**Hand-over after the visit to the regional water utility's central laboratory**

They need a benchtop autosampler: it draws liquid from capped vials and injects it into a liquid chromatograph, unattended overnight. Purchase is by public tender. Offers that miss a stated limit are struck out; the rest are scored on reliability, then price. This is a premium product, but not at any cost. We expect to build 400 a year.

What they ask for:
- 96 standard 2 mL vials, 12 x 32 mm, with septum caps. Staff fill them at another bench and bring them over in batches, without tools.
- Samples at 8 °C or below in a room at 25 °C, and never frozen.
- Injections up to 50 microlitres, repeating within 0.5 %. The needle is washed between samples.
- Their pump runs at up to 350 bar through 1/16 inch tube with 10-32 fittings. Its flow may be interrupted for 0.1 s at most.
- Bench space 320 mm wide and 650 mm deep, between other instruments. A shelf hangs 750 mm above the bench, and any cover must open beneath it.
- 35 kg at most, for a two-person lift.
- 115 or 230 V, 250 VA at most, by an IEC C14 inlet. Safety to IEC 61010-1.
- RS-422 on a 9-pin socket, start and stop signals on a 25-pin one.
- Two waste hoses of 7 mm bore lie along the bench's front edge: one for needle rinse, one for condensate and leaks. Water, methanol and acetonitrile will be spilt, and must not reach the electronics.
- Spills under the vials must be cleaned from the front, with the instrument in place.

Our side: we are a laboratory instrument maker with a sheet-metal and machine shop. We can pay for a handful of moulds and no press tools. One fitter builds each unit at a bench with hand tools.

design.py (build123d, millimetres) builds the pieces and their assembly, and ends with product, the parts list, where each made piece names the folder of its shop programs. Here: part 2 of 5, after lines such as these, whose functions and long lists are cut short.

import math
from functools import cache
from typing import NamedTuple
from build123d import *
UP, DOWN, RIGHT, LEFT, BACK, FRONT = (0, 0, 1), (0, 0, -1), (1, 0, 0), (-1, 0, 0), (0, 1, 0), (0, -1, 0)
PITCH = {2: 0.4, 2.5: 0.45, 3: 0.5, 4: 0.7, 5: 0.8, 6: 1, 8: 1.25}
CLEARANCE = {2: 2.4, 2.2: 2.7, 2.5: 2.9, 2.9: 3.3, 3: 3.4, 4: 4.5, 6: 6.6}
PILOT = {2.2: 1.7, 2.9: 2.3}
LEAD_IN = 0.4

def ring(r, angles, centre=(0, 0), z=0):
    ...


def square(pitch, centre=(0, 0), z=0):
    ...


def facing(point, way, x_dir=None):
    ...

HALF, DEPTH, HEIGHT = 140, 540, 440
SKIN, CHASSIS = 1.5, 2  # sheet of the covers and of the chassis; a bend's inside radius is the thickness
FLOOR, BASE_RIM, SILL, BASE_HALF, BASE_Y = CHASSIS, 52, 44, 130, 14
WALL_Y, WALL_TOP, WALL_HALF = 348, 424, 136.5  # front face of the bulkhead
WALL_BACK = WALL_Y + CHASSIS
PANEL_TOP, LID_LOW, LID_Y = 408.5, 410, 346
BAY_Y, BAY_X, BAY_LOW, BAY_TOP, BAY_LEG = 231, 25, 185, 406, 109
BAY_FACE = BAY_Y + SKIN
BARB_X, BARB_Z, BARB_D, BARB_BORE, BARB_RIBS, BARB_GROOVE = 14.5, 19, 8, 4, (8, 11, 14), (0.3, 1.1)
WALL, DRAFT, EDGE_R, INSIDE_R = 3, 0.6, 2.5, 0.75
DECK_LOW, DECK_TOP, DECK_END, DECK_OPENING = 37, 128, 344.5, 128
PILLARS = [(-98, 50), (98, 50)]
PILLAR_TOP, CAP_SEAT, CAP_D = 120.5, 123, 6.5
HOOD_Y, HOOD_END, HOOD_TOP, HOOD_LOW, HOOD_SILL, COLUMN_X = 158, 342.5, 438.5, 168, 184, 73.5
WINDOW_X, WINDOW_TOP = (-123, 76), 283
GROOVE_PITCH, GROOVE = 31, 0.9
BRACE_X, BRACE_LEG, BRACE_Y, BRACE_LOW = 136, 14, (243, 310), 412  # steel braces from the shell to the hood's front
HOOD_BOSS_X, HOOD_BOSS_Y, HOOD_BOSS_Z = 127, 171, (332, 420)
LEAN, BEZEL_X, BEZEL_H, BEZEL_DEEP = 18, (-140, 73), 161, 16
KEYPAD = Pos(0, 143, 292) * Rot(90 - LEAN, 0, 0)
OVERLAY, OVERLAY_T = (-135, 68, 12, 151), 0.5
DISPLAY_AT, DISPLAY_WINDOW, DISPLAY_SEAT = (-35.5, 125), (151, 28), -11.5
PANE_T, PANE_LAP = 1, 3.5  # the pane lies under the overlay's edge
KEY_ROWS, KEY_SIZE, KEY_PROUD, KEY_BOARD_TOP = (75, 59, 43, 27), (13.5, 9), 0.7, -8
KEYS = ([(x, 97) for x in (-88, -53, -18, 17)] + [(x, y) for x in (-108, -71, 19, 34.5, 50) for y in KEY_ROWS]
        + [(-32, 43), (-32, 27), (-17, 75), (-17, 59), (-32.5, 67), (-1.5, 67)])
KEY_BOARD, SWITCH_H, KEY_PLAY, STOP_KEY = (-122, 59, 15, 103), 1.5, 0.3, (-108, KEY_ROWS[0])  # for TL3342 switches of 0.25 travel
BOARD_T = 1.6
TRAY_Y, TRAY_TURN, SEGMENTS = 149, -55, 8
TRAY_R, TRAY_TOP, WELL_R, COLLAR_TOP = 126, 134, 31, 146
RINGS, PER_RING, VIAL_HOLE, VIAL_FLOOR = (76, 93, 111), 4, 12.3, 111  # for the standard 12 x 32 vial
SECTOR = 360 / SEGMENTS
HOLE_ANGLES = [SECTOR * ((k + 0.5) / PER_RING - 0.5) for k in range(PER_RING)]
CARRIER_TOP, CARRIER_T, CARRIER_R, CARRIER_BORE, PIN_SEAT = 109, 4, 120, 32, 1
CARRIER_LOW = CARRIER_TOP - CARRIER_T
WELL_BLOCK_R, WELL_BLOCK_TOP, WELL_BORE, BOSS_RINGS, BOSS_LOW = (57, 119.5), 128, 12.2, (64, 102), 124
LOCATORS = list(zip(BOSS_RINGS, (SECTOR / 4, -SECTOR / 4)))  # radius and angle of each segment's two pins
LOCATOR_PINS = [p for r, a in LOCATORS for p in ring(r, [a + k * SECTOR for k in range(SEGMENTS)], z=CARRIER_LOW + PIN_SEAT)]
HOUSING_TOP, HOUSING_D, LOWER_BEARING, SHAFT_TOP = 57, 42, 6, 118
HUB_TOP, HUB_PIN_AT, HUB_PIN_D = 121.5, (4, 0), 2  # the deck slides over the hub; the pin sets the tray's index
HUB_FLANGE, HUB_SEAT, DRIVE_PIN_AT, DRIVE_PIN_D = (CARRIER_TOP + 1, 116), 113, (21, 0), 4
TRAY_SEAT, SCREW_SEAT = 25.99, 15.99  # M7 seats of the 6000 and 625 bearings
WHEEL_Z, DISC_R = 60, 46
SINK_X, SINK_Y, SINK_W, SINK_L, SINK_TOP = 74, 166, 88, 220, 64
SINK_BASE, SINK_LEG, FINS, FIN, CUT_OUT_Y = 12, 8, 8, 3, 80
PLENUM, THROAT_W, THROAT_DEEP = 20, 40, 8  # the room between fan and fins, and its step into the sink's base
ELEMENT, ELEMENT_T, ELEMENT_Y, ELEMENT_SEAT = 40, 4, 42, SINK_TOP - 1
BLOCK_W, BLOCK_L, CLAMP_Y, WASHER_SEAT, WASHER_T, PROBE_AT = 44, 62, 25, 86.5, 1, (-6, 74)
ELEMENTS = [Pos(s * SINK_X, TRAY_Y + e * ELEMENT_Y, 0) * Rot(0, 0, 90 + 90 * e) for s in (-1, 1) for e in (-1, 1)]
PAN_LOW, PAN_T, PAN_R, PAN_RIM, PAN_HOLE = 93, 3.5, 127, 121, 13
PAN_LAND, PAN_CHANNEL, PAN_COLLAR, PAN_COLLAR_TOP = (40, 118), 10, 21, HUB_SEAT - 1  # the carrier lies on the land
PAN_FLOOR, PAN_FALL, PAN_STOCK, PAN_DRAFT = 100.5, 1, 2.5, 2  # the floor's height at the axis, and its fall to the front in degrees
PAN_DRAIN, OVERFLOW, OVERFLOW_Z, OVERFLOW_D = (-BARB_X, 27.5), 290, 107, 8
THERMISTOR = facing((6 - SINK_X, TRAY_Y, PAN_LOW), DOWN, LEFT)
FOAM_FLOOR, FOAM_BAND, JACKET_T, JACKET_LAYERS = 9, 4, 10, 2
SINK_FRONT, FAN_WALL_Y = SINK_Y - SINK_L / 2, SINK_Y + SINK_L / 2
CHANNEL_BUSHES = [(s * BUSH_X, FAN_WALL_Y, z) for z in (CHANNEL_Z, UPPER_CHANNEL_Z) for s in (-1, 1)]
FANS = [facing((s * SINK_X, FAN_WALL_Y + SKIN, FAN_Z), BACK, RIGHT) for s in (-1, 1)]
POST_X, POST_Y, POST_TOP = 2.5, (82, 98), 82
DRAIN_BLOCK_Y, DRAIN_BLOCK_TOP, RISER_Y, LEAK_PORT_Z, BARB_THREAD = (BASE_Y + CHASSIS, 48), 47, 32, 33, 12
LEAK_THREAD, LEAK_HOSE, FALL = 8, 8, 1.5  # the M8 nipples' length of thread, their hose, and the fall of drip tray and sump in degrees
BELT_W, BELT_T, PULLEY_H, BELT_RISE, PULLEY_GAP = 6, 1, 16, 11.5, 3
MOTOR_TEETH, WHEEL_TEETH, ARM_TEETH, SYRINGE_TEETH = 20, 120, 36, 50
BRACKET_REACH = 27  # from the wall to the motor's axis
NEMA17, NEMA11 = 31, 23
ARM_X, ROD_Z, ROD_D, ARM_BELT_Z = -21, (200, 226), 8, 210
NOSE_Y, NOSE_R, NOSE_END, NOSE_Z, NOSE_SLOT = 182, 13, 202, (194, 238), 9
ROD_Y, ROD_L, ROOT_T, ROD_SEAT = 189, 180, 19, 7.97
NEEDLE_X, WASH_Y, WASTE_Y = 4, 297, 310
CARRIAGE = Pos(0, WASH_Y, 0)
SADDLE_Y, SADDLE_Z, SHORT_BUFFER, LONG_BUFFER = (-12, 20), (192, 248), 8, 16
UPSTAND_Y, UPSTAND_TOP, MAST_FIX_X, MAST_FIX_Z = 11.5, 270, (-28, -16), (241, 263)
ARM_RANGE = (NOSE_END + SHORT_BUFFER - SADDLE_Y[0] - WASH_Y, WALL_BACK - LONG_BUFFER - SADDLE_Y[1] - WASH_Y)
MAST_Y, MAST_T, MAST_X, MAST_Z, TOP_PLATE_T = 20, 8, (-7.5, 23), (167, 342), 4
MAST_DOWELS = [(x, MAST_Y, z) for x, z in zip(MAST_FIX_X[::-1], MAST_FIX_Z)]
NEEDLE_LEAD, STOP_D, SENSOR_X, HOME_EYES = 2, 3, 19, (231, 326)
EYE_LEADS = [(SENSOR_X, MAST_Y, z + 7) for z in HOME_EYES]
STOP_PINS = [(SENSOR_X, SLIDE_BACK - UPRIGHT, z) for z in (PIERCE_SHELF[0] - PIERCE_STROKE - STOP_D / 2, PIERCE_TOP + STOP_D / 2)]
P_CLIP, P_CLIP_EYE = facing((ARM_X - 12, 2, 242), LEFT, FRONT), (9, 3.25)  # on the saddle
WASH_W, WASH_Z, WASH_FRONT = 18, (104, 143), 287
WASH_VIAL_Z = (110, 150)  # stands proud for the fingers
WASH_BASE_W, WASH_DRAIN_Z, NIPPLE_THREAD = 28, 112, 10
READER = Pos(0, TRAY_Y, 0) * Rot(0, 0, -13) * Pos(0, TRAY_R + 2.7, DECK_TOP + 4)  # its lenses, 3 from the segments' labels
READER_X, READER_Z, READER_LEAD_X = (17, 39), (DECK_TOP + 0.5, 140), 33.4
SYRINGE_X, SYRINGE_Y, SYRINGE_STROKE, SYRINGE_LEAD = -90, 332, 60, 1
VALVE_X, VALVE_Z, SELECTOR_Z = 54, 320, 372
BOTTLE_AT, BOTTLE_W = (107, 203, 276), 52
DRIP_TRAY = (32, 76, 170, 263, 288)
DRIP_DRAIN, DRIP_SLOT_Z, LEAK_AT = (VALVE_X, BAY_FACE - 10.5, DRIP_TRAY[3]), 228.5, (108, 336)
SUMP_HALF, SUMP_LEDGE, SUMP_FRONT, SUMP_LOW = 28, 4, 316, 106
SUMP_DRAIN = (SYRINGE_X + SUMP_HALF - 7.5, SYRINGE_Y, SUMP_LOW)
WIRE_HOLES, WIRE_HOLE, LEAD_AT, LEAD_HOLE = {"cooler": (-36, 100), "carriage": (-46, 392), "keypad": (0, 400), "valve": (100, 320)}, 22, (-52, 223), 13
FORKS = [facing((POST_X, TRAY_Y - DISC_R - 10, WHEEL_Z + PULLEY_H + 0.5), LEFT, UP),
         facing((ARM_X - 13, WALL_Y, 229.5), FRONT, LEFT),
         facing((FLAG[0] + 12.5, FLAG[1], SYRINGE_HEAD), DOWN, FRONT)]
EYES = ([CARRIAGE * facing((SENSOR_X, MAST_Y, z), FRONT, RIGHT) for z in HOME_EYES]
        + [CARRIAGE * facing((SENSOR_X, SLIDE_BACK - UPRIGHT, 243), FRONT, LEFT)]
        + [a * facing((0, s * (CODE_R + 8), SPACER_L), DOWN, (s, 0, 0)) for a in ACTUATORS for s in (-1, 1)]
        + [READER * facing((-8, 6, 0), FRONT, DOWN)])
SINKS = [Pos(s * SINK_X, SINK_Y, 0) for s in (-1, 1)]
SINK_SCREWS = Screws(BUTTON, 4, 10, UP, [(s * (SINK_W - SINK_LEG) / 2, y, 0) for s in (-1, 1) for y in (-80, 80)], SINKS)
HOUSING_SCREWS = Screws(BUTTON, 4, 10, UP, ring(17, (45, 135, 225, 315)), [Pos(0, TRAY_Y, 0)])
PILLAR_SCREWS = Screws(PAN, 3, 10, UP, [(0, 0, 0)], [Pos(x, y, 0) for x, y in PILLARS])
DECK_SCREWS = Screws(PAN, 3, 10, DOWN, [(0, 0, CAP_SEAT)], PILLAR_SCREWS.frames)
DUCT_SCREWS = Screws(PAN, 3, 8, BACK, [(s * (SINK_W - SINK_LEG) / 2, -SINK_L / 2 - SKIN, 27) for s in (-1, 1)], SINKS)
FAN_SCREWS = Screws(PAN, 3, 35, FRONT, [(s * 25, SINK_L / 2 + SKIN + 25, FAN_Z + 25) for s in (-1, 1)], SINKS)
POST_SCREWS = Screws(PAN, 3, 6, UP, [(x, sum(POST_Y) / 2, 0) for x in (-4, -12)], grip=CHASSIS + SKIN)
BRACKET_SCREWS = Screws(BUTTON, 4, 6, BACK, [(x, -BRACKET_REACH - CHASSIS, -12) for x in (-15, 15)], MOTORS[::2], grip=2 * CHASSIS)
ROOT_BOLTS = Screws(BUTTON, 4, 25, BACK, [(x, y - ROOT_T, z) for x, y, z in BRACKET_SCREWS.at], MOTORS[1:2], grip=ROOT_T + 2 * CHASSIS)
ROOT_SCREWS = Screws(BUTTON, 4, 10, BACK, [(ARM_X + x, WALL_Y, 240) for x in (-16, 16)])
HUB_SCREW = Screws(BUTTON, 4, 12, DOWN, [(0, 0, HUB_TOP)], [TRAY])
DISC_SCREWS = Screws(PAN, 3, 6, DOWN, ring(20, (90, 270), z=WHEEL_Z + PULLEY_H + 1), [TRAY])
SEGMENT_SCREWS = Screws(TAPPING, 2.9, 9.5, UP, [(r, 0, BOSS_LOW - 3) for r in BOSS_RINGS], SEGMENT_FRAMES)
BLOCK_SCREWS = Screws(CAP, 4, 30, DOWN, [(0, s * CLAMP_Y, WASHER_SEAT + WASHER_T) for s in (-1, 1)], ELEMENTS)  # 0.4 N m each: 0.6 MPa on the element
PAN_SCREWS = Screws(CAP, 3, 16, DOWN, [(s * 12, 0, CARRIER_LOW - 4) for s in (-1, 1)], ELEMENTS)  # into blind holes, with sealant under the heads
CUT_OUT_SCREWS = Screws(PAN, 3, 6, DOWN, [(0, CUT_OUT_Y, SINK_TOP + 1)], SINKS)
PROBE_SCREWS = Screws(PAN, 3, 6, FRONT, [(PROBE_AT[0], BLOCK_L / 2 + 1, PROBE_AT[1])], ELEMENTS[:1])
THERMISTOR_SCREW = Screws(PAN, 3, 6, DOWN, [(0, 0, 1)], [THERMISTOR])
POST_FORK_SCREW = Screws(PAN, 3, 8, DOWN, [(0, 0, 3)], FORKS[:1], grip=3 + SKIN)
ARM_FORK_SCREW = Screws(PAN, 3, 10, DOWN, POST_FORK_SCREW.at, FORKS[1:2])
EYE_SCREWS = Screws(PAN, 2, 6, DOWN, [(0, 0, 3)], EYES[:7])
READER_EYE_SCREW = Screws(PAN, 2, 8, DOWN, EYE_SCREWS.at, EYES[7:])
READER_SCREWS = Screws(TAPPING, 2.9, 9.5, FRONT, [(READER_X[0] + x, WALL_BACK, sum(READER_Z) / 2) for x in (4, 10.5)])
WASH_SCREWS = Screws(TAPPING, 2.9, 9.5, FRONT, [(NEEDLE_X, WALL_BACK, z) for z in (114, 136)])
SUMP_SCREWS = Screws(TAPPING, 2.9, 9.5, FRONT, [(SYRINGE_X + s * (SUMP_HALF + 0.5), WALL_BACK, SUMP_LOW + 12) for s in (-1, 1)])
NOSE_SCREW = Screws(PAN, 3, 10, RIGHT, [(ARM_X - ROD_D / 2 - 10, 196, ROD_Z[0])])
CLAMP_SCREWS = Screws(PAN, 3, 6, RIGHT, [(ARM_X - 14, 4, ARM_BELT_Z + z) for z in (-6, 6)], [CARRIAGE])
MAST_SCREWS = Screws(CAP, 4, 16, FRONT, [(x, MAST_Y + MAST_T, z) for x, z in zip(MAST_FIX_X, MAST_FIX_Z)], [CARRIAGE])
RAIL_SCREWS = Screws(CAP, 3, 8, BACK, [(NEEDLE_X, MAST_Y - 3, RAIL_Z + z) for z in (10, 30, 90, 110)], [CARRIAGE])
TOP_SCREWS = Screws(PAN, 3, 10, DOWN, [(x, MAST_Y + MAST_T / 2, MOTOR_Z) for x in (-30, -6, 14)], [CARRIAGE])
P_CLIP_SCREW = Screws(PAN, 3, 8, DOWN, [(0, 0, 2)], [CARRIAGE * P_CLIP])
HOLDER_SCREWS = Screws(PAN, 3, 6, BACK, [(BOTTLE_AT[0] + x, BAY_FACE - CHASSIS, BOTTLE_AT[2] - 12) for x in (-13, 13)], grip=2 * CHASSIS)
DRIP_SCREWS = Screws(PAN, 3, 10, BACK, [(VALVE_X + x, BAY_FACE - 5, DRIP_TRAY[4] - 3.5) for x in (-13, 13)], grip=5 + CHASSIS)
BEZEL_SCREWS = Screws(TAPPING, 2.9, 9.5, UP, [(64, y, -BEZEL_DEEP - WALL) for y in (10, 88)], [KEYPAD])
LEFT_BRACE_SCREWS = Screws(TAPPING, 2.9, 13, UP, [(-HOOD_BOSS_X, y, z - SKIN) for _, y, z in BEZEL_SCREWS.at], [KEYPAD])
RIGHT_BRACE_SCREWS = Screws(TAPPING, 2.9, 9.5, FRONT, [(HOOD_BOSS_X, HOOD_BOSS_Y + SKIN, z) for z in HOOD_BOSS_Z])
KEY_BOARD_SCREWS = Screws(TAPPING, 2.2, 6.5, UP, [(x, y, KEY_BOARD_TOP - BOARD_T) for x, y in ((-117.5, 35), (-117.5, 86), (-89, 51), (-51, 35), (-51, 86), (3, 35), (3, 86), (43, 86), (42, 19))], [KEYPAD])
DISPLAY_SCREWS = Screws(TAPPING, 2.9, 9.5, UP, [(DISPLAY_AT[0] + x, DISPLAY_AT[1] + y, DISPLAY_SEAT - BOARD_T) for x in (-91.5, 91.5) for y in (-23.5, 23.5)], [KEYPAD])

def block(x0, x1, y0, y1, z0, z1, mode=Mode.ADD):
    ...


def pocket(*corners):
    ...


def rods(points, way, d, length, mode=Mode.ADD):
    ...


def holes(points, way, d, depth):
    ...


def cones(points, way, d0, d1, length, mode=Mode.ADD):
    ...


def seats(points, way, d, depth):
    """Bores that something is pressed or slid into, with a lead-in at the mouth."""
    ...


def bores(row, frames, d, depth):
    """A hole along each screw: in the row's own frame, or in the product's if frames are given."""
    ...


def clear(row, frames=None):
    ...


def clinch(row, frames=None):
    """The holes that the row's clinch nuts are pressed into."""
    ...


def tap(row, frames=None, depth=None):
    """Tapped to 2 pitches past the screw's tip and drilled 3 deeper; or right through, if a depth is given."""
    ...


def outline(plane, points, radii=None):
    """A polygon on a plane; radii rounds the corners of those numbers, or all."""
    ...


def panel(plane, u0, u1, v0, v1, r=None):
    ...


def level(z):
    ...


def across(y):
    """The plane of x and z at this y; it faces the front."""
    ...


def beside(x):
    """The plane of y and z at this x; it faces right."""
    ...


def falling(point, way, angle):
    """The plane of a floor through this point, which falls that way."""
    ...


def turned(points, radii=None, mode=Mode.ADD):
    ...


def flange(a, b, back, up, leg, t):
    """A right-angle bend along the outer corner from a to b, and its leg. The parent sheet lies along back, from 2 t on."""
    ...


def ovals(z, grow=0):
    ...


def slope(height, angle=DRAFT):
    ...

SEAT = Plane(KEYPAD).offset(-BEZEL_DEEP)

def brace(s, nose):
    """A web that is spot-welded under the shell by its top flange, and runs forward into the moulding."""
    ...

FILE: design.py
def make_left_brace():
    """Its front flange lies behind the keypad's seat."""
    t, under, top = SKIN, -BEZEL_DEEP - WALL, HOOD_TOP - 3 * SKIN - 1
    low, high = LEFT_BRACE_SCREWS.at[0][1] - 7, LEFT_BRACE_SCREWS.at[1][1] + 7
    on_slope = lambda along, below: (KEYPAD * Pos(-BRACE_X, along, under - below)).position
    edge = [(p.Y, p.Z) for p in (on_slope(high, 2 * t), on_slope(low, 2 * t), on_slope(low, 16))]
    with BuildPart() as left:
        brace(-1, [(BAY_Y - 14, top), *edge, (BAY_Y, BRACE_LOW - 16)])
        flange(on_slope(low, 0), on_slope(high, 0), -SEAT.z_dir, RIGHT, BRACE_LEG, t)
        clear(LEFT_BRACE_SCREWS, [KEYPAD])
    return left.part


def make_right_brace():
    """It runs down inside the column, over the finger recess."""
    t, top, (low, high) = SKIN, HOOD_TOP - 3 * SKIN - 1, (HOOD_BOSS_Z[0] - 8, HOOD_BOSS_Z[1] + 8)
    edge = HOOD_BOSS_Y + 2 * t
    with BuildPart() as right:
        brace(1, [(edge + 5, top), (edge, high), (edge, low), (edge + 10, low), (BAY_Y - 12, BRACE_LOW)])
        flange((BRACE_X, HOOD_BOSS_Y, low), (BRACE_X, HOOD_BOSS_Y, high), BACK, LEFT, BRACE_LEG, t)
        clear(RIGHT_BRACE_SCREWS)
    return right.part


def hood_box(x0, x1, inset=0):
    with BuildPart() as box:
        extrude(panel(across(BAY_Y), x0, x1, 120, HOOD_TOP - inset), BAY_Y - HOOD_Y - inset, taper=DRAFT)
        fillet([e for e in box.edges() if e.center().Y < BAY_Y - 1 and e.center().Z > 125], INSIDE_R if inset else EDGE_R)
    return box.part


def hood_skin(inset):
    """The hood's front as one body, or the room inside it: the column, and beside it the slope that carries the keypad."""
    with BuildPart() as skin:
        add(hood_box(inset - HALF, HALF - 20, inset))
        split(bisect_by=SEAT.offset(-inset), keep=Keep.BOTTOM)
        add(hood_box(COLUMN_X + inset, HALF - inset, inset))
    return skin.part


def hood_openings():
    """The lower edges, which rise toward the rear, and the notches for tubes in the right wall."""
    rise = slope(BAY_Y + 20 - HOOD_Y, 1)
    with BuildPart() as cuts:
        extrude(outline(beside(-HALF - 50), [(150, 100), (BAY_Y + 20, 100), (BAY_Y + 20, HOOD_SILL + rise), (172, HOOD_SILL), (172, HOOD_LOW + 0.4), (150, HOOD_LOW)], {3: 14}), HALF + 160)
        loft([outline(across(y), [(103 - d, 100), (HALF + 50, 100), (HALF + 50, HOOD_SILL - 1 + d), (103 - d, HOOD_SILL - 1 + d)], {3: 12 + d}) for y, d in ((150, 0), (BAY_Y + 20, rise))])
        extrude(outline(beside(HALF - 6), [(BAY_Y + 1, 198), (BAY_Y + 1, 269), (BAY_Y - 2.5, 265.5), (BAY_Y - 2.5, 201.5)]), 56)
        rods([(HALF - 6, BAY_Y + 0.5, 191)], RIGHT, 8, 56)
    return cuts.part


def groove(z):
    """A vee round the column. On the left it ends at the keypad's seat."""
    ends = slope(BAY_Y - HOOD_Y)
    rings = []
    for dz, d in ((-GROOVE - 0.2, -0.2), (0, GROOVE), (GROOVE + 0.2, -0.2)):
        rings.append(outline(level(z + dz), [(COLUMN_X + ends + d, HOOD_Y + d), (HALF - ends - d, HOOD_Y + d), (HALF + ends - d, 2 * BAY_Y - HOOD_Y), (COLUMN_X - ends + d, 2 * BAY_Y - HOOD_Y)], {0: EDGE_R - d, 1: EDGE_R - d}))
    seat_y = SEAT.origin.Y + slope(z - 2 - SEAT.origin.Z, LEAN)
    with BuildPart() as cut:
        block(COLUMN_X - 0.3, HALF + 2, HOOD_Y - 2, BAY_Y + 2, z - GROOVE - 0.1, z + GROOVE + 0.1)
        loft(rings, ruled=True, mode=Mode.SUBTRACT)
        if seat_y > HOOD_Y + 4:
            pocket(COLUMN_X - 3, COLUMN_X + 10, seat_y, BAY_Y + 2, z - 2, z + 2)
        else:
            pocket(COLUMN_X - 3, COLUMN_X + 4, HOOD_Y - 2, BAY_Y + 2, z - 2, z + 2)
    return cut.part


@cache
def hood_moulding():
    wall = Plane((-HALF, BAY_Y, 0), x_dir=(slope(1), -1, 0), z_dir=(-1, -slope(1), 0))
    lap, lip = 10, WALL - SKIN - 0.05
    with BuildPart() as hood:
        add(hood_skin(0))
        # beads along the two finger recesses
        extrude(outline(across(HOOD_Y), [(99, 160), (HALF - 3.5, 160), (HALF - 3.5, HOOD_SILL + 3), (99, HOOD_SILL + 3)], {3: 16}), 3, taper=10)
        extrude(outline(wall.offset(-1), [(-1, 160), (63, 160), (63, HOOD_SILL + 4), (-1, HOOD_SILL + 5.2)], {2: 18}), 3)
        pocket(-HALF - 5, 0, BAY_Y, BAY_Y + 5, 150, 200)
        add([hood_skin(WALL), hood_openings()], mode=Mode.SUBTRACT)
        extrude(panel(across(HOOD_Y + WALL + 1), *WINDOW_X, 150, WINDOW_TOP, 3), WALL + 2, mode=Mode.SUBTRACT)
        for opening in ((-105, -75, 27, 45), (-45, 26, 82, 118)):  # room for the keypad's plugs and the needle's motor
            extrude(panel(SEAT.offset(1), *opening, 5), WALL + 3, dir=BACK, mode=Mode.SUBTRACT)
        add([groove(LID_LOW - k * GROOVE_PITCH) for k in range(5)], mode=Mode.SUBTRACT)
        boss, d = HOOD_BOSS_Y - HOOD_Y - WALL, 2.1 * RIGHT_BRACE_SCREWS.d  # for the right brace
        cones([(HOOD_BOSS_X, HOOD_BOSS_Y, z) for z in HOOD_BOSS_Z], FRONT, d, d + 2 * slope(boss), boss)
        cones([(HOOD_BOSS_X, HOOD_BOSS_Y, z) for z in HOOD_BOSS_Z], FRONT, PILOT[2.9] + 0.1, PILOT[2.9] - 0.1, boss, Mode.SUBTRACT)
        # lips that line the seam up inside the steel shell
        extrude(panel(across(BAY_Y), 8 - HALF, HALF - 8, HOOD_TOP - WALL, HOOD_TOP - WALL + lip), lap, dir=BACK, taper=0.5)
        extrude(panel(across(BAY_Y), WALL - lip - HALF, WALL - HALF, HOOD_SILL + 10, HOOD_TOP - 8), lap, dir=BACK, taper=0.5)
    return hood.part


def make_hood_front():
    with BuildPart() as hood:
        add(hood_moulding())
        clear(BEZEL_SCREWS, [KEYPAD])
        clear(LEFT_BRACE_SCREWS, [KEYPAD])
    return hood.part


def make_window():
    with BuildPart() as window:
        extrude(panel(across(HOOD_Y + WALL + 3), WINDOW_X[0] - 10, WINDOW_X[1] + 14, HOOD_LOW, WINDOW_TOP + 2, 1), 3)
    return window.part


def bezel_skin(inset):
    with BuildPart() as skin:
        extrude(panel(level(-BEZEL_DEEP), BEZEL_X[0] + inset, BEZEL_X[1] - inset, inset, BEZEL_H - inset), BEZEL_DEEP - inset, taper=1)
        fillet([e for e in skin.edges() if e.center().Z > 1 - BEZEL_DEEP], INSIDE_R if inset else EDGE_R)
    return skin.part


def display_window(z, grow=0):
    (x, y), (w, h) = DISPLAY_AT, DISPLAY_WINDOW
    return panel(level(z), x - w / 2 - grow, x + w / 2 + grow, y - h / 2 - grow, y + h / 2 + grow, 2)


def make_bezel():
    with BuildPart() as bezel:
        add(bezel_skin(0))
        add(bezel_skin(WALL), mode=Mode.SUBTRACT)
        extrude(panel(level(-OVERLAY_T), OVERLAY[0] - 0.3, OVERLAY[1] + 0.3, OVERLAY[2] - 0.3, OVERLAY[3] + 0.3, 2.3), 1, mode=Mode.SUBTRACT)
        extrude(ovals(-WALL, 0.8), WALL, mode=Mode.SUBTRACT)
        extrude(display_window(-WALL, 0.5), WALL, mode=Mode.SUBTRACT)
        extrude(display_window(-OVERLAY_T - PANE_T, PANE_LAP + 0.3), PANE_T, mode=Mode.SUBTRACT)
        for y in (35, 51, 86):  # ribs that hold the keymat down
            extrude(panel(level(-WALL), KEY_BOARD[0], KEY_BOARD[1], y - 0.9, y + 0.9), -WALL - KEY_BOARD_TOP - 1, dir=DOWN, taper=1)
        for row, end in ((BEZEL_SCREWS, -BEZEL_DEEP), (LEFT_BRACE_SCREWS, -BEZEL_DEEP), (KEY_BOARD_SCREWS, KEY_BOARD_TOP), (DISPLAY_SCREWS, DISPLAY_SEAT)):
            roots, height = [(x, y, -WALL) for x, y, _ in row.at], -WALL - end
            cones(roots, DOWN, 2.1 * row.d + 2 * slope(height), 2.1 * row.d, height)
            cones([(x, y, end) for x, y, _ in row.at], UP, PILOT[row.d] + 0.1, PILOT[row.d] - 0.1, height + 0.6, Mode.SUBTRACT)
    return bezel.part


def make_overlay():
    with BuildPart() as overlay:
        extrude(panel(level(-OVERLAY_T), *OVERLAY, 2), OVERLAY_T)
        extrude(ovals(-OVERLAY_T, 0.5), OVERLAY_T, mode=Mode.SUBTRACT)
        extrude(display_window(-OVERLAY_T), OVERLAY_T, mode=Mode.SUBTRACT)
    return overlay.part


def make_display_pane():
    """Clear polyester, bonded all round in the bezel; the overlay's adhesive seals the joint."""
    with BuildPart() as pane:
        extrude(display_window(-OVERLAY_T - PANE_T, PANE_LAP), PANE_T)
    return pane.part


def key_field(z):
    x0, x1, y0, y1 = KEY_BOARD
    return outline(level(z), [(x0, y0), (x1, y0), (x1, y1 - 7), (x1 - 9, y1 - 7), (x1 - 9, y1), (x0, y1)], 1)


def key_shapes(steps):
    """One solid for each key, through ovals at these heights above the board, each grown by so much."""
    with BuildPart() as key:
        for z, grow in steps:
            with BuildSketch(level(KEY_BOARD_TOP + z)):
                SlotOverall(KEY_SIZE[0] + grow, KEY_SIZE[1] + grow)
        loft(ruled=True)
    return [Pos(x, y, 0) * key.part for x, y in KEYS]


KEY_HOLLOW = [(0, 0.6), (1, 0.5), (2.3, -1), (2.6, -2), (5.3, -2.2)]


def make_keymat():
    top = KEY_PROUD - KEY_BOARD_TOP
    with BuildPart() as mat:
        extrude(key_field(KEY_BOARD_TOP), 1)
        add(key_shapes([(1, 1.4), (2.2, 0), (top - 0.5, 0), (top, -1)]))
        add(key_shapes(KEY_HOLLOW), mode=Mode.SUBTRACT)  # each key hangs on a thin cone
        pip = SWITCH_H + KEY_PLAY  # and has a pip that ends just over its switch
        cones([(x, y, KEY_BOARD_TOP + pip) for x, y in KEYS], UP, 3.6, 4.4, KEY_HOLLOW[-1][0] - pip)
        holes(KEY_BOARD_SCREWS.at, UP, 5, 3)
    return mat.part


def make_keypad_board():
    with BuildPart() as board:
        extrude(key_field(0), BOARD_T)
        holes([(x, y, 0) for x, y, _ in KEY_BOARD_SCREWS.at], UP, 2.7, BOARD_T)
    return board.part


# ---- Carousel

SEGMENT_WALL, SKIRT_LOW, WELL_LOW, WELL_RIBS = 2, 122, CARRIER_TOP + 1, 7
WELL_RIB = (COLLAR_TOP - WELL_LOW) / WELL_RIBS
SEGMENT_TOP = [(WELL_R + 2.6, COLLAR_TOP), (WELL_R + 3, 141), (56, 137), (59, TRAY_TOP), (TRAY_R - 0.3, TRAY_TOP), (TRAY_R, SKIRT_LOW)]
WELL_STEPS = [(WELL_R - 0.5 * k + dr, COLLAR_TOP - WELL_RIB * k + dz) for k in range(WELL_RIBS, 0, -1) for dr, dz in ((0, 0), (0.1, WELL_RIB - 0.6))] + [(WELL_R, COLLAR_TOP)]
VIAL_PLACES = [p for r in RINGS for p in ring(r, HOLE_ANGLES, z=VIAL_FLOOR)]


def vial_pins():
    """The holes for the vials, with their eased mouths."""
    with BuildPart() as pins:
        rods([(x, y, TRAY_TOP) for x, y, _ in VIAL_PLACES], DOWN, VIAL_HOLE, SEGMENT_WALL)
        cones([(x, y, TRAY_TOP) for x, y, _ in VIAL_PLACES], DOWN, VIAL_HOLE + 1, VIAL_HOLE, 0.5)
    return pins.part


def make_segment():
    """The cover of a well block. It stands on two bosses and two pips, so that still air lies between them."""
    w, under = SEGMENT_WALL, TRAY_TOP - SEGMENT_WALL
    below = [(TRAY_R - w, SKIRT_LOW), (TRAY_R - w - 0.3, under), (58, under), (55, 135.2), (WELL_R + 1.6, 139.2), (WELL_R - 1.6, WELL_LOW)]
    height, lean, bosses = under - BOSS_LOW, math.radians(DRAFT), [(r, 0, BOSS_LOW) for r in BOSS_RINGS]
    with BuildPart() as segment:
        half = Plane.XZ.rotated((0, 0, -SECTOR / 2 - 2))
        revolve(outline(half, WELL_STEPS + SEGMENT_TOP + below, {len(WELL_STEPS) + 4: 1}), Axis.Z, SECTOR + 4)
        cones(bosses, UP, 6.1, 6.1 + 2 * slope(height), height)
        cones(bosses, UP, PILOT[2.9] + 0.1, PILOT[2.9] - 0.1, height, Mode.SUBTRACT)
        cones(ring(BOSS_RINGS[1], (-SECTOR / 4, SECTOR / 4), z=WELL_BLOCK_TOP), UP, 1.8, 2, under - WELL_BLOCK_TOP)
        add(vial_pins(), mode=Mode.SUBTRACT)
        for s in (-1, 1):
            side = Rot(0, 0, s * SECTOR / 2) * facing((0, -s * 0.15, COLLAR_TOP), (0, s * math.cos(lean), -math.sin(lean)))
            split(bisect_by=Plane(side), keep=Keep.BOTTOM)
    return segment.part


def make_well_block():
    high = WELL_BLOCK_TOP - CARRIER_TOP
    with BuildPart() as wells:
        revolve(panel(Plane.XZ.rotated((0, 0, -SECTOR / 2)), *WELL_BLOCK_R, CARRIER_TOP, WELL_BLOCK_TOP), Axis.Z, SECTOR)
        for s in (-1, 1):
            split(bisect_by=Plane(Rot(0, 0, s * SECTOR / 2) * facing((0, -s * 0.3, 0), (0, s, 0))), keep=Keep.BOTTOM)
        fillet(wells.edges().filter_by(Axis.Z), 2)
        seats([(x, y, WELL_BLOCK_TOP) for x, y, _ in VIAL_PLACES], DOWN, WELL_BORE, WELL_BLOCK_TOP - VIAL_FLOOR)
        holes(VIAL_PLACES, DOWN, 3, VIAL_FLOOR - CARRIER_TOP)  # condensate runs out when it is lifted
        seats([(r, 0, WELL_BLOCK_TOP) for r in BOSS_RINGS], DOWN, 6.4, WELL_BLOCK_TOP - BOSS_LOW)
        holes([(r, 0, CARRIER_TOP) for r in BOSS_RINGS], UP, CLEARANCE[2.9], high)
        holes(SEGMENT_SCREWS.at, DOWN, 6.4, high)
        sockets = [p for r, a in LOCATORS for p in ring(r, [a], z=CARRIER_TOP)]  # funnelled, for the locating pins
        holes(sockets, UP, 4.3, 7)
        cones(sockets, UP, 6.3, 4.3, 1, Mode.SUBTRACT)
    return wells.part


def make_carrier():
    """Faced on both sides. It slides on the pan's land, which cools it and takes the needle's thrust; the hub only centres and turns it."""
    with BuildPart() as carrier:
        rods([(0, 0, CARRIER_TOP)], DOWN, 2 * CARRIER_R, CARRIER_T)
        holes([(0, 0, CARRIER_TOP)], DOWN, CARRIER_BORE, CARRIER_T)
        seats([(*DRIVE_PIN_AT, CARRIER_TOP)], DOWN, DRIVE_PIN_D + 0.1, CARRIER_T)
        holes(ring(PAN_LAND[0] - 6, (45, 135, 225, 315), z=CARRIER_TOP), DOWN, 8, CARRIER_T)  # condensate runs off here
        holes(LOCATOR_PINS, UP, 4.5, CARRIER_T)
        holes(LOCATOR_PINS, DOWN, 7, PIN_SEAT)  # keeps the pins' heads off the land
    return carrier.part

def make_hub():
    """Its skirt hangs over the pan's collar. Its flange stands 1 clear of the carrier, which is free to settle on the land."""
    low, (under, rim), spigot, skirt = CARRIER_LOW + 0.5, HUB_FLANGE, CARRIER_BORE / 2 - 0.05, PAN_COLLAR / 2 + 2.5
    with BuildPart() as hub:
        turned([(skirt, low), (spigot - LEAD_IN, low), (spigot, low + LEAD_IN), (spigot, under), (25, under), (25, rim - 0.5), (24.5, rim), (12, rim), (12, HUB_TOP - 1), (11, HUB_TOP), (0, HUB_TOP), (0, SHAFT_TOP),
                (6.01, SHAFT_TOP), (6.01, HUB_SEAT + LEAD_IN), (6.41, HUB_SEAT), (skirt, HUB_SEAT)])
        seats([(*DRIVE_PIN_AT, rim)], DOWN, DRIVE_PIN_D - 0.02, rim - under)
        clear(HUB_SCREW)
        holes([(*HUB_PIN_AT, SHAFT_TOP)], UP, HUB_PIN_D + 0.02, HUB_TOP - SHAFT_TOP)
    return hub.part


def make_shaft():
    low, clip = LOWER_BEARING - 3, LOWER_BEARING - 1.1
    with BuildPart() as shaft:
        turned([(0, low), (4.6, low), (5, low + LEAD_IN), (5, clip), (4.8, clip), (4.8, LOWER_BEARING), (5, LOWER_BEARING), (5, HOUSING_TOP),
                (5.99, HOUSING_TOP), (5.99, SHAFT_TOP - LEAD_IN), (5.59, SHAFT_TOP), (0, SHAFT_TOP)])  # groove for a DIN 471 ring of 10
        pocket(5.5, 7, -5, 5, WHEEL_Z, WHEEL_Z + 7)
        tap(HUB_SCREW)
        holes([(*HUB_PIN_AT, SHAFT_TOP)], DOWN, HUB_PIN_D - 0.02, 6)
    return shaft.part


def make_housing():
    r, seat = HOUSING_D / 2, TRAY_SEAT / 2
    with BuildPart() as housing:
        turned([(seat + LEAD_IN, FLOOR), (r - 0.5, FLOOR), (r, FLOOR + 0.5), (r, HOUSING_TOP - 0.5), (r - 0.5, HOUSING_TOP), (seat + LEAD_IN, HOUSING_TOP), (seat, HOUSING_TOP - LEAD_IN),
                (seat, HOUSING_TOP - 8), (11, HOUSING_TOP - 8), (11, LOWER_BEARING + 8), (seat, LOWER_BEARING + 8), (seat, FLOOR + LEAD_IN)])  # seats for two 6000 bearings
        tap(HOUSING_SCREWS)
    return housing.part


def make_home_disc():
    z = WHEEL_Z + PULLEY_H
    with BuildPart() as disc:
        rods([(0, 0, z)], UP, 2 * DISC_R, 1)
        holes([(0, 0, z)], UP, 12.3, 1)
        pocket(DISC_R - 6, DISC_R + 1, -1, 1, z, z + 1)
        clear(DISC_SCREWS)
    return disc.part


def make_sensor_post():
    t, x = SKIN, POST_X + SKIN
    with BuildPart() as post:
        block(-17, x - 2 * t, *POST_Y, FLOOR, FLOOR + t)
        flange((x, POST_Y[0], FLOOR), (x, POST_Y[1], FLOOR), LEFT, UP, POST_TOP - FLOOR, t)
        clinch(POST_SCREWS)
        clinch(POST_FORK_SCREW, FORKS[:1])
    return post.part


def make_motor_bracket():
    t = CHASSIS
    with BuildPart() as bracket:
        extrude(panel(level(0), -25, 25, 2 * t - BRACKET_REACH, 23, {2: 3, 3: 3}), t)
        flange((-25, -BRACKET_REACH, t), (25, -BRACKET_REACH, t), BACK, DOWN, 22, t)
        with BuildSketch():  # NEMA 17, slotted to tension the belt
            SlotOverall(24.4, 22.4, rotation=90)
            with Locations(*square(NEMA17)):
                SlotOverall(5.4, 3.4, rotation=90)
        extrude(amount=t, mode=Mode.SUBTRACT)
        clinch(BRACKET_SCREWS)
    return bracket.part


def make_pillar():
    with BuildPart() as pillar:
        turned([(0, FLOOR), (3.6, FLOOR), (4, FLOOR + LEAD_IN), (4, PILLAR_TOP - LEAD_IN), (3.6, PILLAR_TOP), (0, PILLAR_TOP)])
        tap(PILLAR_SCREWS)
        tap(DECK_SCREWS)
    return pillar.part


def make_reader_housing():
    """It reaches over the deck from the bulkhead. Its roof shades the sensor, whose lead lies in an open channel underneath."""
    (low, top), lenses = READER_Z, Plane(READER * facing((0, 0, 0), BACK, RIGHT))
    with BuildPart() as housing:
        block(*READER_X, TRAY_Y + 100, WALL_Y, low, top)
        split(bisect_by=lenses)
        with Locations(READER):
            pocket(-20, 20, -1, 6, -4, 4)
        pocket(READER_LEAD_X - 2.4, READER_LEAD_X + 2.4, TRAY_Y + 100, WALL_Y, low, low + 5.5)
        bores(READER_SCREWS, None, PILOT[2.9], 11)
        tap(READER_EYE_SCREW, EYES[7:])
    return housing.part


# ---- Cooler and drains

def sink_section():
    inner, root = SINK_W / 2 - SINK_LEG, SINK_TOP - SINK_BASE
    gap = (2 * inner - FINS * FIN) / (FINS + 1)
    points = [(SINK_W / 2, FLOOR), (SINK_W / 2, SINK_TOP), (-SINK_W / 2, SINK_TOP), (-SINK_W / 2, FLOOR), (-inner, FLOOR)]
    for k in range(FINS + 1):
        x = k * (gap + FIN) - inner
        points += [(x, root), (x + gap, root)] + [(x + gap, FLOOR + 3), (x + gap + FIN, FLOOR + 3)] * (k < FINS)
    return points + [(inner, FLOOR)]


def make_heat_sink():
    seat = ELEMENT / 2 + 0.3
    with BuildPart() as sink:
        extrude(outline(across(0), sink_section()), SINK_L / 2, both=True)
        fins_end, root, inner = SINK_L / 2 - PLENUM, SINK_TOP - SINK_BASE, SINK_W / 2 - SINK_LEG
        pocket(-inner, inner, fins_end, SINK_L / 2, FLOOR, root)  # the fan's air spreads over all nine channels
        extrude(panel(level(root), -THROAT_W / 2, THROAT_W / 2, fins_end, SINK_L / 2, {0: 5, 1: 5}), THROAT_DEEP, mode=Mode.SUBTRACT)
        frames = [SINKS[0].inverse() * f for f in ELEMENTS[:2]]
        for y in [f.position.Y for f in frames]:  # flat seats that locate the elements, which lie in thermal paste on both faces
            pocket(-seat, seat, y - seat, y + seat, ELEMENT_SEAT, SINK_TOP)
            holes(square(ELEMENT - 1.4, (0, y), ELEMENT_SEAT), UP, 4.4, SINK_TOP - ELEMENT_SEAT)
        tap(BLOCK_SCREWS, frames, BLOCK_SCREWS.length + SINK_BASE)
        tap(CUT_OUT_SCREWS, depth=SINK_BASE + 2)
        for row in (SINK_SCREWS, FAN_SCREWS, DUCT_SCREWS):
            tap(row)
    return sink.part


def make_cold_block():
    """Two screws with conical washers clamp it on its element; the pan is screwed on top, with paste between."""
    low = ELEMENT_SEAT + ELEMENT_T
    with BuildPart() as cold:
        extrude(panel(level(low), -BLOCK_W / 2, BLOCK_W / 2, -BLOCK_L / 2, BLOCK_L / 2, 2), PAN_LOW - low)
        clear(BLOCK_SCREWS)
        holes([(x, y, WASHER_SEAT) for x, y, _ in BLOCK_SCREWS.at], UP, 9.5, PAN_LOW - WASHER_SEAT)
        tap(PAN_SCREWS)
        tap(PROBE_SCREWS)
    return cold.part


def tube(d, bore, length, lead=0):
    with BuildPart() as piece:
        rods([(0, 0, 0)], UP, d, length)
        if lead:
            chamfer(piece.edges().filter_by(GeomType.CIRCLE), lead)
        holes([(0, 0, 0)], UP, bore, length)
    return piece.part


FROM_TRAY = Pos(0, -TRAY_Y, 0)


def pan_casting():
    """A moat round the collar, a channel through the land and a gutter round it have one floor, which falls to the outlet."""
    low, land, collar, outer = PAN_LOW - PAN_STOCK, CARRIER_LOW + PAN_STOCK, PAN_COLLAR_TOP + PAN_STOCK, PAN_R + PAN_T + 2
    lean = lambda z: slope(z - low, PAN_DRAFT)
    with BuildPart() as islands:
        with BuildSketch(level(land)) as plan:
            Circle(PAN_LAND[1])
            Circle(PAN_LAND[0], mode=Mode.SUBTRACT)
            with Locations((0, -PAN_R / 2)):
                Rectangle(PAN_CHANNEL, PAN_R, mode=Mode.SUBTRACT)
            fillet(plan.vertices(), 4)
        extrude(amount=low - land, taper=-PAN_DRAFT)
        cones([(0, 0, collar)], DOWN, PAN_COLLAR, PAN_COLLAR + 2 * lean(collar), collar - low)
    with BuildPart() as room:
        cones([(0, 0, PAN_RIM)], DOWN, 2 * PAN_R, 2 * (PAN_R - lean(PAN_RIM)), PAN_RIM - low)
        add(islands.part, mode=Mode.SUBTRACT)
        split(bisect_by=falling((0, 0, PAN_FLOOR), FRONT, PAN_FALL))
        fillet(room.faces().sort_by(Axis.Z)[0].edges(), 3)
    with BuildPart() as casting:
        cones([(0, 0, low)], UP, 2 * outer, 2 * (outer - slope(PAN_RIM - low, 1)), PAN_RIM - low)
        add(room.part, mode=Mode.SUBTRACT)
    return casting.part


def make_cold_pan():
    frames = [FROM_TRAY * f for f in ELEMENTS]
    with BuildPart() as pan:
        add(pan_casting())
        rods([(0, 0, PAN_LOW)], UP, 2 * (PAN_R + PAN_T), PAN_RIM - PAN_LOW, Mode.INTERSECT)
        turned([(PAN_LAND[0] / 2, CARRIER_LOW), (PAN_LAND[1] + 4, CARRIER_LOW), (PAN_LAND[1] + 4, PAN_RIM), (PAN_LAND[0] / 2, PAN_RIM)], mode=Mode.SUBTRACT)
        holes([(0, 0, PAN_COLLAR_TOP)], UP, PAN_LAND[0], PAN_RIM - PAN_COLLAR_TOP)
        holes([(0, 0, PAN_LOW)], UP, PAN_HOLE, PAN_RIM - PAN_LOW)
        clear(PAN_SCREWS, frames)
        holes([(f * Pos(p)).position for f in frames for p in PAN_SCREWS.at], UP, 6.5, 4)
        tap(THERMISTOR_SCREW, [FROM_TRAY * THERMISTOR])
        holes([(PAN_DRAIN[0], PAN_DRAIN[1] - TRAY_Y, PAN_LOW)], UP, 8, CARRIER_LOW - PAN_LOW)
        holes(ring(PAN_R + PAN_T, [OVERFLOW], z=OVERFLOW_Z), ring(-1, [OVERFLOW])[0], OVERFLOW_D, PAN_T + 3)  # spills 9 under the collar's top, should the hose be stopped
    return pan.part


def make_foam_floor():
    with BuildPart() as foam:
        with BuildSketch(level(PAN_LOW - FOAM_FLOOR)):
            Circle(PAN_R + PAN_T - 0.5)
            Circle(10, mode=Mode.SUBTRACT)
            with Locations((0, -TRAY_Y)):
                with Locations(*ELEMENTS):
                    RectangleRounded(BLOCK_W, BLOCK_L, 2, mode=Mode.SUBTRACT)
                with Locations((-SINK_X, TRAY_Y)):
                    Rectangle(26, 2 * ELEMENT_Y, mode=Mode.SUBTRACT)  # room for the thermistor
                with Locations((PAN_DRAIN[0], PAN_DRAIN[1] - 5)):
                    SlotCenterToCenter(10, 12, rotation=90, mode=Mode.SUBTRACT)
        extrude(amount=FOAM_FLOOR)
    return foam.part


BAND_Z, BAND_GAP, BAND_HOLE = (PAN_LOW - FOAM_FLOOR, DECK_TOP - WALL), 0.1, OVERFLOW_D + 2


def make_foam_band():
    """It covers the pan's whole wall, and seals against the deck."""
    r = PAN_R + PAN_T
    with BuildPart() as band:
        revolve(panel(Plane.XZ, r, r + FOAM_BAND, *BAND_Z), Axis.Z, 360 - BAND_GAP)
        holes(ring(r - 1, [OVERFLOW], z=OVERFLOW_Z), ring(1, [OVERFLOW])[0], BAND_HOLE, FOAM_BAND + 2)
    return band.part


def make_foam_jacket():
    """A stack of these closes round the two cold blocks of a sink, from the sink up to the foam floor. The leads are squeezed between them."""
    with BuildPart() as jacket:
        with BuildSketch():
            RectangleRounded(BLOCK_W + 2 * JACKET_T, BLOCK_L + 2 * (ELEMENT_Y + JACKET_T), JACKET_T)
            with Locations((0, -ELEMENT_Y), (0, ELEMENT_Y)):
                RectangleRounded(BLOCK_W, BLOCK_L, 2, mode=Mode.SUBTRACT)
            Rectangle(26, 2 * ELEMENT_Y, mode=Mode.SUBTRACT)  # room for cut-out and thermistor
            with Locations((-SINK_X, 0)):
                Circle(DISC_R + 2, mode=Mode.SUBTRACT)
        extrude(amount=JACKET_T)
    return jacket.part


def make_fan_wall():
    """It lies on the sinks' ends, so that all of the fans' air goes through the fins."""
    side = SINK_X + SINK_W / 2
    with BuildPart() as wall:
        extrude(panel(across(FAN_WALL_Y + SKIN), -side, side, FLOOR + 0.5, SINK_TOP, 2), SKIN)
        holes([f.position for f in FANS], FRONT, 56, SKIN)
        holes(CHANNEL_BUSHES, BACK, LEAD_HOLE, SKIN)
        clear(FAN_SCREWS, SINKS)
    return wall.part


DUCT_INNER, DUCT_OUTER, DUCT_SIDE = SINK_X - SINK_W / 2 + SINK_LEG, SINK_X + SINK_W / 2 - SINK_LEG, BASE_HALF - CHASSIS - 0.5
DUCT_TABS = [(-DUCT_SIDE, -DUCT_OUTER), (-DUCT_INNER, DUCT_INNER), (DUCT_OUTER, DUCT_SIDE)]


def make_exhaust_duct():
    """A lid on the base's rim from the sinks to the deck's skirt, and three tabs that shut the ways back: warm air can only leave by the grille."""
    t, top, bend = SKIN, BASE_RIM + SKIN, SINK_FRONT - 2 * SKIN
    with BuildPart() as duct:
        extrude(panel(level(BASE_RIM), -BASE_HALF, BASE_HALF, WALL + 1, bend, {0: 3, 1: 3}), t)
        for (x0, x1), gap in zip(DUCT_TABS, (CHASSIS, 0.5, CHASSIS)):
            flange((x0, SINK_FRONT, top), (x1, SINK_FRONT, top), FRONT, DOWN, top - FLOOR - gap, t)
        for s in (-1, 1):
            block(s * (DUCT_INNER + t), s * (DUCT_OUTER - t), bend, SINK_FRONT, BASE_RIM, top)
        for x, y in PILLARS:
            extrude(panel(level(BASE_RIM), x - 4.5, x + 4.5, y - 4.5, SINK_FRONT, {0: 4, 1: 4}), t, mode=Mode.SUBTRACT)
        for x, z, half in ((-BARB_X, LEAK_PORT_Z, 5), (BARB_X, BARB_Z, 4)):  # for the drain hoses
            extrude(panel(across(SINK_FRONT), x - half, x + half, 0, z + half + 0.5, {2: 3.5, 3: 3.5}), t, mode=Mode.SUBTRACT)
        holes([(-BARB_X, RISER_Y, BASE_RIM)], UP, LEAK_HOSE + 3, t)
        clear(DUCT_SCREWS, SINKS)
    return duct.part


def make_drain_barb():
    r, bore, end, (deep, wide) = BARB_D / 2, BARB_BORE / 2, -BARB_THREAD, BARB_GROOVE
    ribs = [p for z in BARB_RIBS for p in ((r, z), (r - deep, z), (r - deep, z + wide), (r, z + wide))]
    with BuildPart() as barb:
        turned([(bore, end), (r - 0.8, end), (r, end + 0.8), (r, 0), (5.5, 0), (5.5, 3.5), (r, 4.5), *ribs, (r, 18.5), (r - 0.5, 19), (bore, 19)])
    return barb.part


DRAIN_PORTS = [  # mouth, way in, thread, its length, and the depth of the drill
    *[((s * BARB_X, DRAIN_BLOCK_Y[0], BARB_Z), BACK, BARB_D, BARB_THREAD + 0.5, 17) for s in (-1, 1)],
    ((-BARB_X, RISER_Y, DRAIN_BLOCK_TOP), DOWN, 8, LEAK_THREAD + 2.5, DRAIN_BLOCK_TOP - BARB_Z),
    *[((-BARB_X, DRAIN_BLOCK_Y[1], z), FRONT, 8, LEAK_THREAD + 2.5, DRAIN_BLOCK_Y[1] - RISER_Y) for z in (BARB_Z, LEAK_PORT_Z)],
    ((BARB_X, DRAIN_BLOCK_Y[1], BARB_Z), FRONT, 5, NIPPLE_THREAD + 2, 17)]


def make_drain_block():
    """Condensate and leaks meet here, far under the pan, and leave by the left barb; the wash port has the right one."""
    front, rear = DRAIN_BLOCK_Y
    with BuildPart() as manifold:
        extrude(panel(across(rear), -23, 23, BARB_Z - 8, DRAIN_BLOCK_TOP, 2), rear - front)
        for at, way, d, length, depth in DRAIN_PORTS:
            holes([at], way, d, length)
            holes([at], way, round(d - PITCH[d] + 0.01, 1), depth)
    return manifold.part


def make_wash_port():
    x0, x1, (low, top) = NEEDLE_X - WASH_W / 2, NEEDLE_X + WASH_W / 2, WASH_Z
    with BuildPart() as port:
        extrude(panel(level(low), x0, x1, WASH_FRONT, WALL_Y, {0: 3, 1: 3}), top - low)
        extrude(panel(level(low), NEEDLE_X - WASH_BASE_W / 2, NEEDLE_X + WASH_BASE_W / 2, WASH_FRONT, WALL_Y, {0: 3, 1: 3}), 2 * (WASH_DRAIN_Z - low))
        extrude(panel(level(top - 6), NEEDLE_X - 5, NEEDLE_X + 5, WASH_Y - 6, WASTE_Y + 6, 4.5), 6, mode=Mode.SUBTRACT)  # overflow from the wash vial to the waste well
        holes([(NEEDLE_X, WASH_Y, WASH_VIAL_Z[0])], UP, 6.2, top - low)
        holes([(NEEDLE_X, WASTE_Y, low + 4)], UP, 8, top - low)
        holes([(NEEDLE_X + WASH_BASE_W / 2, WASTE_Y, WASH_DRAIN_Z)], LEFT, 5, WASH_BASE_W)  # syringe waste in at the left, drain at the right
        bores(WASH_SCREWS, None, PILOT[2.9], 11)
    return port.part


def basin(drain, way, across_it, along_it, r):
    """A pocket whose floor falls to a nipple underneath; its sides are counted from the nipple, across and against the fall."""
    floor = falling(Vector(drain) + Vector(0, 0, LEAK_THREAD + 0.5), way, FALL)
    extrude(panel(floor, *across_it, *along_it, r), 20, mode=Mode.SUBTRACT)
    holes([drain], UP, 8, LEAK_THREAD + 1)


def make_drip_tray():
    x0, x1, front, low, top = DRIP_TRAY
    with BuildPart() as tray:
        extrude(panel(level(low), x0, x1, front, BAY_FACE, {0: 5, 1: 5}), top - low)
        pocket(x0, x1, front, BAY_FACE - 5, top - 8, top)
        basin(DRIP_DRAIN, BACK, (x0 + 3 - VALVE_X, x1 - 3 - VALVE_X), (-4.5, DRIP_DRAIN[1] - front - 3), 4.5)
        clear(DRIP_SCREWS)
    return tray.part


def make_sump():
    """It lies flush in the deck under the syringe and its valve, and carries the deck on its ledges."""
    x0, x1, ledge = SYRINGE_X - SUMP_HALF, SYRINGE_X + SUMP_HALF, DECK_TOP - WALL
    with BuildPart() as sump:
        extrude(panel(level(SUMP_LOW), x0 - SUMP_LEDGE, x1 + SUMP_LEDGE, SUMP_FRONT - SUMP_LEDGE, WALL_Y, {0: 4, 1: 4}), ledge - SUMP_LOW)
        extrude(panel(level(ledge), x0, x1, SUMP_FRONT, WALL_Y, {0: 4, 1: 4}), WALL)
        basin(SUMP_DRAIN, RIGHT, (SUMP_FRONT + 3 - SYRINGE_Y, WALL_Y - 2 - SYRINGE_Y), (-4.5, SUMP_DRAIN[0] - x0 - 3), 4.5)
        bores(SUMP_SCREWS, None, PILOT[2.9], 11)
    return sump.part


def make_bottle_holder():
    t, (x, y, z) = CHASSIS, BOTTLE_AT
    half, front = BOTTLE_W / 2 + 0.5 + t, y - BOTTLE_W / 2 - 0.5 - t
    with BuildPart() as holder:
        block(x - half + 2 * t, x + half - 2 * t, front + 2 * t, BAY_FACE - 2 * t, z - t, z)
        for s in (-1, 1):
            flange((x + s * half, front + 2 * t + 1, z - t), (x + s * half, BAY_FACE - 2 * t - 2, z - t), (-s, 0, 0), UP, 24, t)
        flange((x - half + 6, front, z - t), (x + half - 6, front, z - t), BACK, UP, 24, t)
        flange((x - 19, BAY_FACE, z), (x + 19, BAY_FACE, z), FRONT, DOWN, 18, t)
        clear(HOLDER_SCREWS)
    return holder.part


# ---- Arm and carriage

def pulley_r(teeth):
    """Tip radius of a pulley of 2 mm pitch."""
    return round(teeth / math.pi - 0.254, 2)


def make_arm_nose():
    x0, x1, (low, top) = ARM_X - NOSE_R, ARM_X + NOSE_R, NOSE_Z
    slot = (ARM_BELT_Z - NOSE_SLOT / 2, ARM_BELT_Z + NOSE_SLOT / 2)
    with BuildPart() as nose:
        rods([(ARM_X, NOSE_Y, low)], UP, 2 * NOSE_R, top - low)
        block(x0, x1, NOSE_Y, NOSE_END, low, top)
        pocket(x0, x1, NOSE_Y - NOSE_R, NOSE_Y + NOSE_R + 1, *slot)
        for s in (-1, 1):
            extrude(panel(across(NOSE_END), ARM_X + s * 9, ARM_X + s * 20, *slot, 2.2), 8, mode=Mode.SUBTRACT)
        seats([(ARM_X, NOSE_END, z) for z in ROD_Z], FRONT, ROD_D, NOSE_END - ROD_Y + 1)
        seats([(ARM_X, NOSE_Y, low)], UP, 4.97, 37)  # the idler's pin, from below
        bores(NOSE_SCREW, None, 3, 11)
    return nose.part


def make_arm_root():
    with BuildPart() as root:
        extrude(panel(across(WALL_BACK + ROOT_T), ARM_X - 22, ARM_X + 22, 176, 246, 2), ROOT_T)
        for s in (-1, 1):
            extrude(panel(across(WALL_BACK + ROOT_T), ARM_X + s * 9.5, ARM_X + s * 30, ARM_BELT_Z - 5, ARM_BELT_Z + 5, 3.2), ROOT_T, mode=Mode.SUBTRACT)
        seats([(ARM_X, WALL_BACK, z) for z in ROD_Z], BACK, ROD_SEAT, ROOT_T)
        clear(ROOT_BOLTS, ROOT_BOLTS.frames)
        tap(ROOT_SCREWS)
        tap(ARM_FORK_SCREW, FORKS[1:2])
    return root.part


STRAND = pulley_r(ARM_TEETH)
SADDLE_X = (ARM_X - 12, ARM_X + 10)


def make_saddle():
    with BuildPart() as saddle:
        (front, rear), (low, top) = SADDLE_Y, SADDLE_Z
        side = [(front, low), (rear, low), (rear, UPSTAND_TOP), (UPSTAND_Y, UPSTAND_TOP), (UPSTAND_Y, top), (front, top)]
        extrude(outline(beside(SADDLE_X[0]), side, {4: 3.2}), SADDLE_X[1] - SADDLE_X[0], dir=RIGHT)
        pocket(SADDLE_X[0], ARM_X - STRAND, *SADDLE_Y, ARM_BELT_Z - 3.3, ARM_BELT_Z + 3.3)  # a fifth shallower than the belt, whose two ends the clamp squeezes
        for y, way in zip(SADDLE_Y, (BACK, FRONT)):
            seats([(ARM_X, y, z) for z in ROD_Z], way, 10, 20)
        tap(CLAMP_SCREWS)
        tap(P_CLIP_SCREW, [P_CLIP])
        tap(MAST_SCREWS)
        seats(MAST_DOWELS, FRONT, STOP_D - 0.02, MAST_Y - UPSTAND_Y)
    return saddle.part


def make_belt_clamp():  # its tail is the home flag
    low, top, tail = ARM_BELT_Z - 10, ARM_BELT_Z + 10, WALL_Y - 1.5 - WASH_Y - ARM_RANGE[1]
    with BuildPart() as clamp:
        extrude(outline(beside(SADDLE_X[0] - CHASSIS), [(-6, low), (14, low), (14, top - 4), (tail, top - 4), (tail, top), (-6, top)], 1), CHASSIS, dir=RIGHT)
        clear(CLAMP_SCREWS)
    return clamp.part


def make_mast():
    (x0, x1), (low, top), shoulder = MAST_X, MAST_Z, ROD_Z[1] + 8
    with BuildPart() as mast:
        extrude(outline(across(MAST_Y), [(x0, low), (x1, low), (x1, top), (-36, top), (-36, shoulder), (x0, shoulder)], {5: 4.5}), MAST_T, dir=BACK)
        extrude(panel(across(MAST_Y), -29, -11, UPSTAND_TOP + 10, 322, 6), MAST_T, dir=BACK, mode=Mode.SUBTRACT)
        clear(MAST_SCREWS)
        seats(MAST_DOWELS, BACK, STOP_D + 0.02, MAST_T)
        tap(RAIL_SCREWS, depth=12)
        tap(EYE_SCREWS, [CARRIAGE.inverse() * f for f in EYES[:2]], 12)
        with BuildSketch(across(MAST_Y)):  # open notches for the sensors' leads
            with Locations(*[(x + 3, z) for x, _, z in EYE_LEADS]):
                SlotCenterToCenter(6, 3.8)
        extrude(amount=MAST_T, dir=BACK, mode=Mode.SUBTRACT)
        seats([(x, MAST_Y, z) for x, _, z in STOP_PINS], BACK, STOP_D - 0.02, MAST_T)
        tap(TOP_SCREWS)
    return mast.part
